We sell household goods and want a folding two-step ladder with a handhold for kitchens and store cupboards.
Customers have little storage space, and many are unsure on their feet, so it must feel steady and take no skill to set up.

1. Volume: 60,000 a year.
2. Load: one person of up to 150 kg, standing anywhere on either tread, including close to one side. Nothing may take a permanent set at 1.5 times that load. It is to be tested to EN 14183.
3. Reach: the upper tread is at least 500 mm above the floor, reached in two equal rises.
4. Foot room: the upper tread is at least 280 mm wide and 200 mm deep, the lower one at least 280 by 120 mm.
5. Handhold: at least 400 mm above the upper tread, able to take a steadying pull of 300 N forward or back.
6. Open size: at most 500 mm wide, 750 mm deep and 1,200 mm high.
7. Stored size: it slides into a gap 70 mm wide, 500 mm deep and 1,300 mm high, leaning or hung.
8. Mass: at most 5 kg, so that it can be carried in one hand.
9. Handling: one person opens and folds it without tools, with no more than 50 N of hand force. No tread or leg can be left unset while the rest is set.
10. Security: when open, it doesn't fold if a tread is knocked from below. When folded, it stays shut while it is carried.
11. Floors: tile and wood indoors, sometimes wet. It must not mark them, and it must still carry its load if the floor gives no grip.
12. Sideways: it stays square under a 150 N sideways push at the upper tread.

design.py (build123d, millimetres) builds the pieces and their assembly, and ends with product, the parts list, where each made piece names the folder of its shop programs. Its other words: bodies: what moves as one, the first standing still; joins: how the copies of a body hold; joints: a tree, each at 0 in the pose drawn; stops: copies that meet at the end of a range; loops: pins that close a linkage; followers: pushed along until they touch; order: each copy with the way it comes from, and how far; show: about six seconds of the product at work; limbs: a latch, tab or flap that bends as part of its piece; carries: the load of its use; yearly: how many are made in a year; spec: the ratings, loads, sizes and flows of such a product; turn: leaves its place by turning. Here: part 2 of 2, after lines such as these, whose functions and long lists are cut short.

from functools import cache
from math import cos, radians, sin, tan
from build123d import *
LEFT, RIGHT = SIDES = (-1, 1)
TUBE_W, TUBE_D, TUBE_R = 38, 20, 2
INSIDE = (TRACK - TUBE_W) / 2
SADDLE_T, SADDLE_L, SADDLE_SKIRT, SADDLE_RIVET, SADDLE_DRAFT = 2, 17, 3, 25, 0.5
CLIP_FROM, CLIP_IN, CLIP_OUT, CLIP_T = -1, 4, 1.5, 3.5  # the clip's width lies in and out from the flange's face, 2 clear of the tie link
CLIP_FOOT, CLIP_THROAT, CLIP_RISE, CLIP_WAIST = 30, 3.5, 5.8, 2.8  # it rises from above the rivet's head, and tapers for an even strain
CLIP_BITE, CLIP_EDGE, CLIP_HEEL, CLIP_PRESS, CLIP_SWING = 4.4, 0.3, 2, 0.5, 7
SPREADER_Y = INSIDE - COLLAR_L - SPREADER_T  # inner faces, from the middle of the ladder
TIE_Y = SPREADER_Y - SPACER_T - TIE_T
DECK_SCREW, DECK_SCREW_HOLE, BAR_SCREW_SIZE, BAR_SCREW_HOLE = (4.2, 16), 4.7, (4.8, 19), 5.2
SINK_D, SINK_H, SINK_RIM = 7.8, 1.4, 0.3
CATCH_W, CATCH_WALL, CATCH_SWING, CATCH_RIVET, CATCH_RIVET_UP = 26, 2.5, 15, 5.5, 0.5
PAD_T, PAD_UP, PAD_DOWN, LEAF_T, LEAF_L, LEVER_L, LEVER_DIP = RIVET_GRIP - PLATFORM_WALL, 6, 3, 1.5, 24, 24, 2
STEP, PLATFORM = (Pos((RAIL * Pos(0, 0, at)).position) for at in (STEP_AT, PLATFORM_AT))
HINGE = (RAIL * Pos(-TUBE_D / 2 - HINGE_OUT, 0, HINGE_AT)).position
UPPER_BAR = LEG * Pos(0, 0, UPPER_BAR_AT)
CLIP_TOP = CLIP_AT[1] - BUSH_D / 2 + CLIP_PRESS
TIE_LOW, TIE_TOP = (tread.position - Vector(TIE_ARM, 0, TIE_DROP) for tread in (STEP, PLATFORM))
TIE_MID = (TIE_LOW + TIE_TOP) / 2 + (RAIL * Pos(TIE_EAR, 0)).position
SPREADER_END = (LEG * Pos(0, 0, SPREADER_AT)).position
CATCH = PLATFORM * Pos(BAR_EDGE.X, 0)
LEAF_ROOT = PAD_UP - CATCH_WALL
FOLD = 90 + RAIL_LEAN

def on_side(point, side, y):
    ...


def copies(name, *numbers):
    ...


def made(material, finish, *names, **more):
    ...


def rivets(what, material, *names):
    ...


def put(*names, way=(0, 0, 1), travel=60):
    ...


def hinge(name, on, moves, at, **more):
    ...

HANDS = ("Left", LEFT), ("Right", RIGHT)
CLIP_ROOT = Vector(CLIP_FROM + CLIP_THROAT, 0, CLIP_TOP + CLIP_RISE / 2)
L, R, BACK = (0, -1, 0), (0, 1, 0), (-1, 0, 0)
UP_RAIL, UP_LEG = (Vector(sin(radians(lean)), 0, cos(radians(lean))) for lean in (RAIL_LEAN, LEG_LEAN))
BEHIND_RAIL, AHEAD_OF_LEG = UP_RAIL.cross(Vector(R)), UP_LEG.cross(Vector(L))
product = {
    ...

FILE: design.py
    "pieces": {
        **made("aluminium 6005A-T6", "aluminium", "Left rail", "Right rail", "Left leg", "Right leg"),
        **made("aluminium 6063-T6", "aluminium", "Handrail", "Upper crossbar", "Lower crossbar",
               "Step deck", "Front strip", "Middle strip", "Rear strip"),
        **made("structural steel S420MC", "black paint", "Left step plate", "Right step plate", "Left platform plate", "Right platform plate", "Tie link"),
        **made("structural steel S355", "black paint", "Spreader", "Knee brace"),
        **made("mild steel S235", "black paint", "Hinge bracket"),
        **made("PP", "black plastic", "Left corner", "Right corner"),
        **made("PA6-GF30", "black plastic", "Hinge head", "Left saddle", "Right saddle"),
        **made("acetal (POM)", "black plastic", "Catch"),
        **made("PA6", "white plastic", "Pivot bush"),
        **made("TPU", "black rubber", "Left front foot", "Right front foot", "Left rear foot", "Right rear foot"),
        **made("TPE", "black rubber", "Screw cap"),
        **made("cold-heading steel C10C", "zinc steel", "Spreader collar"),
        **made("cold-heading steel C10C", "zinc steel", "Tie rivet", "Middle rivet", set=True),
        **made("steel C45", "zinc steel", "Pivot rod"),
        **rivets("soft-set blind rivet 4 x 8, for plastics", "aluminium", "Corner rivet", "Handrail rivet", "Saddle rivet", "Foot rivet", "Catch rivet"),
        **rivets("blind rivet ISO 15979 4 x 8", "zinc steel", "Brace rivet"),
        **rivets("blind rivet ISO 15979 4 x 16", "zinc steel", "Crossbar rivet"),
        **rivets("blind rivet ISO 15979 4.8 x 8", "zinc steel", "Bracket rivet"),
        **rivets("blind rivet ISO 15979 4.8 x 10", "zinc steel", "Head rivet"),
        **rivets("blind rivet ISO 15979 4.8 x 12", "zinc steel", "Spreader rivet"),
        **rivets("semi-tubular rivet DIN 6791 5 x 42", "zinc steel", "Hinge rivet"),
        "Hinge washer": {"bought": "ISO7089 M5"},
        "Head washer": {"bought": "steel washer 5.3 x 13 x 1", "material": "zinc steel", "finish": "zinc steel"},
        "Link washer": {"bought": "nylon washer 7.2 x 12 x 1", "material": "PA6", "finish": "black plastic"},
        "Link spacer": {"bought": "nylon spacer 7.2 x 12 x 3", "material": "PA6", "finish": "black plastic"},
        "Rod screw": {"bought": "ISO7380 M6x16", "finish": "zinc steel"},  # with a thread-locking patch
        "Countersunk screw": {"bought": "tapping screw ST4.2 x 16, undercut countersunk head, black zinc", "material": "zinc steel", "finish": "blackened steel",
                              "threads": [{"male": True, "d": DECK_SCREW[0], "pitch": -1.4, "from": [0, 0, -SINK_H], "to": [0, 0, SINK_RIM - DECK_SCREW[1]]}]},
        "Step screw": {"bought": "TAPPING 4.2x16"},
        "Platform screw": {"bought": "TAPPING 4.2x16"},
        "Crossbar screw": {"bought": "TAPPING 4.8x19"},
    },
    "bodies": {
        "front": ["Left rail-1", "Right rail-1"],
        "platform": ["Front strip-1", "Middle strip-1", "Rear strip-1", "Left platform plate-1", "Right platform plate-1", "Catch-1",
                     *copies("Catch rivet", 1, 2), *copies("Platform screw", *range(1, 13)), *copies("Tie rivet", 2, 4), *copies("Link washer", 2, 4)],
        "step": ["Step deck-1", "Left step plate-1", "Right step plate-1", *copies("Step screw", 1, 2, 3, 4), *copies("Countersunk screw", 1, 2, 3, 4),
                 *copies("Tie rivet", 1, 3), *copies("Link washer", 1, 3)],
        "rear": ["Left leg-1", "Right leg-1", "Upper crossbar-1", "Lower crossbar-1", "Left saddle-1", "Right saddle-1", "Left rear foot-1", "Right rear foot-1", *copies("Foot rivet", 3, 4),
                 *(copy for name in ("Hinge head", "Head washer", "Head rivet", "Hinge rivet", "Hinge washer", "Knee brace", "Spreader collar", "Spreader rivet", "Saddle rivet") for copy in copies(name, 1, 2)),
                 *copies("Brace rivet", 1, 2, 3, 4), *copies("Crossbar rivet", 1, 2, 3, 4),
                 *copies("Crossbar screw", *range(1, 9)), *copies("Screw cap", *range(1, 9))],
        "left tie": ["Tie link-1", "Middle rivet-1", "Link spacer-1"],
        "right tie": ["Tie link-2", "Middle rivet-2", "Link spacer-2"],
        "left spreader": ["Spreader-1"],
        "right spreader": ["Spreader-2"],
    },
    "joins": [
        *([f"Tie rivet-{n}", f"{plate} plate-1", "stake"] for n, plate in enumerate(("Left step", "Left platform", "Right step", "Right platform"), 1)),
        *([f"Middle rivet-{n}", f"Tie link-{n}", "stake"] for n in (1, 2)),
        *([f"Screw cap-{n}", "Left leg-1" if n < 5 else "Right leg-1", "snap"] for n in range(1, 9)),
    ],
    "joints": [
        # The catch holds the ladder open; the saddles' clips hold it shut, and the pivots turn freely
        hinge("fold", "front", "platform", PLATFORM.position, range=[0, FOLD], after={"catch": CATCH_SWING}, holds_by=["Left saddle-1", "Pivot bush-2"], lifted=True),
        hinge("step", "front", "step", STEP.position),
        hinge("legs", "front", "rear", HINGE),
        hinge("left tie", "platform", "left tie", on_side(TIE_TOP, LEFT, TIE_Y)),
        hinge("right tie", "platform", "right tie", on_side(TIE_TOP, RIGHT, TIE_Y)),
        hinge("left spreader", "left tie", "left spreader", on_side(TIE_MID, LEFT, SPREADER_Y)),
        hinge("right spreader", "right tie", "right spreader", on_side(TIE_MID, RIGHT, SPREADER_Y)),
    ],
    "loops": [{"between": [f"{hand.lower()} {link}", body], "at": list(on_side(at, side, y)), "axis": [0, 1, 0]} for hand, side in HANDS
              for link, body, at, y in (("tie", "step", TIE_LOW, TIE_Y), ("spreader", "rear", SPREADER_END, SPREADER_Y))],
    "limbs": [{"name": "catch", "of": "Catch-1", "box": [[-LEVER_L - 1, -CATCH_W, -2 * LEAF_L], [LEVER_L, CATCH_W, -PAD_DOWN - 0.5]],
               "at": list((CATCH * Pos(0, 0, LEAF_ROOT)).position), "axis": [0, 1, 0], "range": [0, CATCH_SWING]},
              *({"name": f"{hand.lower()} clip", "of": f"{hand} saddle-1", "box": [[CLIP_ROOT.X, -SADDLE_L, CLIP_TOP - CLIP_T - 0.2], [3 * TUBE_D, SADDLE_L, CLIP_TOP + CLIP_RISE]],
                 "at": list((UPPER_BAR * Pos(on_side(CLIP_ROOT, side, INSIDE - SADDLE_T))).position), "axis": [0, 1, 0], "range": [0, CLIP_SWING]} for hand, side in HANDS)],
    "followers": [{"joint": f"{hand.lower()} clip", "between": [f"{hand.lower()} clip", f"Pivot bush-{side + 3}"], "toward": -1} for hand, side in HANDS],
    "stops": [{"joint": "fold", "at": 0, "between": ["Left platform plate-1", "Left saddle-1"]},
              {"joint": "fold", "at": FOLD, "between": ["Tie link-1", "Pivot bush-2"]}],
    "order": [
        {"group": "step", "steps": [
            put("Step deck-1"), put("Left step plate-1", way=L), put("Right step plate-1", way=R),
            put(*copies("Countersunk screw", 1, 2), *copies("Step screw", 1, 2), way=L), put(*copies("Countersunk screw", 3, 4), *copies("Step screw", 3, 4), way=R)]},
        {"group": "platform", "steps": [
            put("Front strip-1"), put("Middle strip-1", way=BACK), put("Rear strip-1", way=BACK),
            put("Catch-1", way=L, travel=200), put(*copies("Catch rivet", 1, 2), way=BACK),
            put("Left platform plate-1", way=L), put("Right platform plate-1", way=R),
            put(*copies("Platform screw", *range(1, 7)), way=L), put(*copies("Platform screw", *range(7, 13)), way=R)]},
        {"group": "handrail", "steps": [put("Handrail-1"), put("Left corner-1", way=L), put("Right corner-1", way=R), put(*copies("Handrail rivet", 1, 2), way=BEHIND_RAIL)]},
        *({"group": f"{hand} leg", "steps": [put(f"Hinge head-{n}"), put(f"Head washer-{n}", way=-UP_LEG), put(f"{hand} leg-1", way=-UP_LEG), *(put(copy, way=inward) for copy in (
            f"Head rivet-{n}", f"{hand} saddle-1", f"Saddle rivet-{n}", f"Spreader collar-{n}", f"Spreader-{n}", f"Spreader rivet-{n}"))]}
          for hand, n, inward in (("Left", 1, R), ("Right", 2, L))),
        {"group": "rear frame", "steps": [  # squared and fastened flat in a jig
            put("@Left leg"), put("Upper crossbar-1", "Lower crossbar-1", way=R), put("@Right leg", way=R),
            put(*copies("Crossbar screw", 1, 2, 3, 4), way=L, travel=80), put(*copies("Crossbar screw", 5, 6, 7, 8), way=R, travel=80),
            put(*copies("Screw cap", 1, 2, 3, 4), way=L), put(*copies("Screw cap", 5, 6, 7, 8), way=R),
            put(*copies("Knee brace", 1, 2), way=AHEAD_OF_LEG), put(*copies("Crossbar rivet", 1, 2, 3, 4), way=-UP_LEG),
            put(*copies("Brace rivet", 1, 2), way=R), put(*copies("Brace rivet", 3, 4), way=L),
            put("Left rear foot-1", "Right rear foot-1", way=-UP_LEG), put("Foot rivet-3", way=R), put("Foot rivet-4", way=L)]},
        put("@platform"), put("Link washer-2", way=L), put("Tie link-1", way=L), put("Tie rivet-2", way=L),
        put("Link washer-1", way=R), put("@step", way=R), put("Tie rivet-1", way=L),
        put(*copies("Link washer", 3, 4), way=R), put("Tie link-2", way=R), put(*copies("Tie rivet", 3, 4), way=R),
        put(*copies("Pivot rod", 1, 2), way=L, travel=480), put(*copies("Pivot bush", 1, 2), way=L), put(*copies("Pivot bush", 3, 4), way=R),
        put("Left rail-1", way=L), put("Right rail-1", way=R), put(*copies("Rod screw", 1, 2), way=L), put(*copies("Rod screw", 3, 4), way=R),
        put("@handrail", way=UP_RAIL), put("Corner rivet-1", way=L), put("Corner rivet-2", way=R),
        put(*copies("Hinge bracket", 1, 2), way=BEHIND_RAIL), put(*copies("Bracket rivet", 1, 2, 3, 4), way=BEHIND_RAIL),
        put("Left front foot-1", "Right front foot-1", way=-UP_RAIL), put("Foot rivet-1", way=R), put("Foot rivet-2", way=L),
        {**put("@rear frame", way=-UP_LEG, travel=80), "turn": {"at": list(HINGE), "axis": [0, 1, 0], "angle": -4}},
        put("Hinge washer-1", way=R), put("Hinge washer-2", way=L), put("Hinge rivet-1", way=L), put("Hinge rivet-2", way=R),
        put(*copies("Link spacer", 1, 2), way=(1, 0, 0), travel=25), put("Middle rivet-1", way=L), put("Middle rivet-2", way=R),
    ],
    "show": [{"move": {"catch": CATCH_SWING}, "seconds": 0.4}, {"move": {"fold": FOLD}, "seconds": 2.5}, {"move": {"fold": FOLD}, "seconds": 0.5},
             {"move": {"fold": 0}, "seconds": 2.5}, {"move": {"catch": 0}, "seconds": 0.3}],
    "carries": [{"on": ["Front strip-1", "Middle strip-1", "Rear strip-1"], "newtons": 1470}, {"on": ["Step deck-1"], "newtons": 1470}],  # one climber, on either tread
    "spec": {"size": [None, None, 1058], "grams": 4600},
}
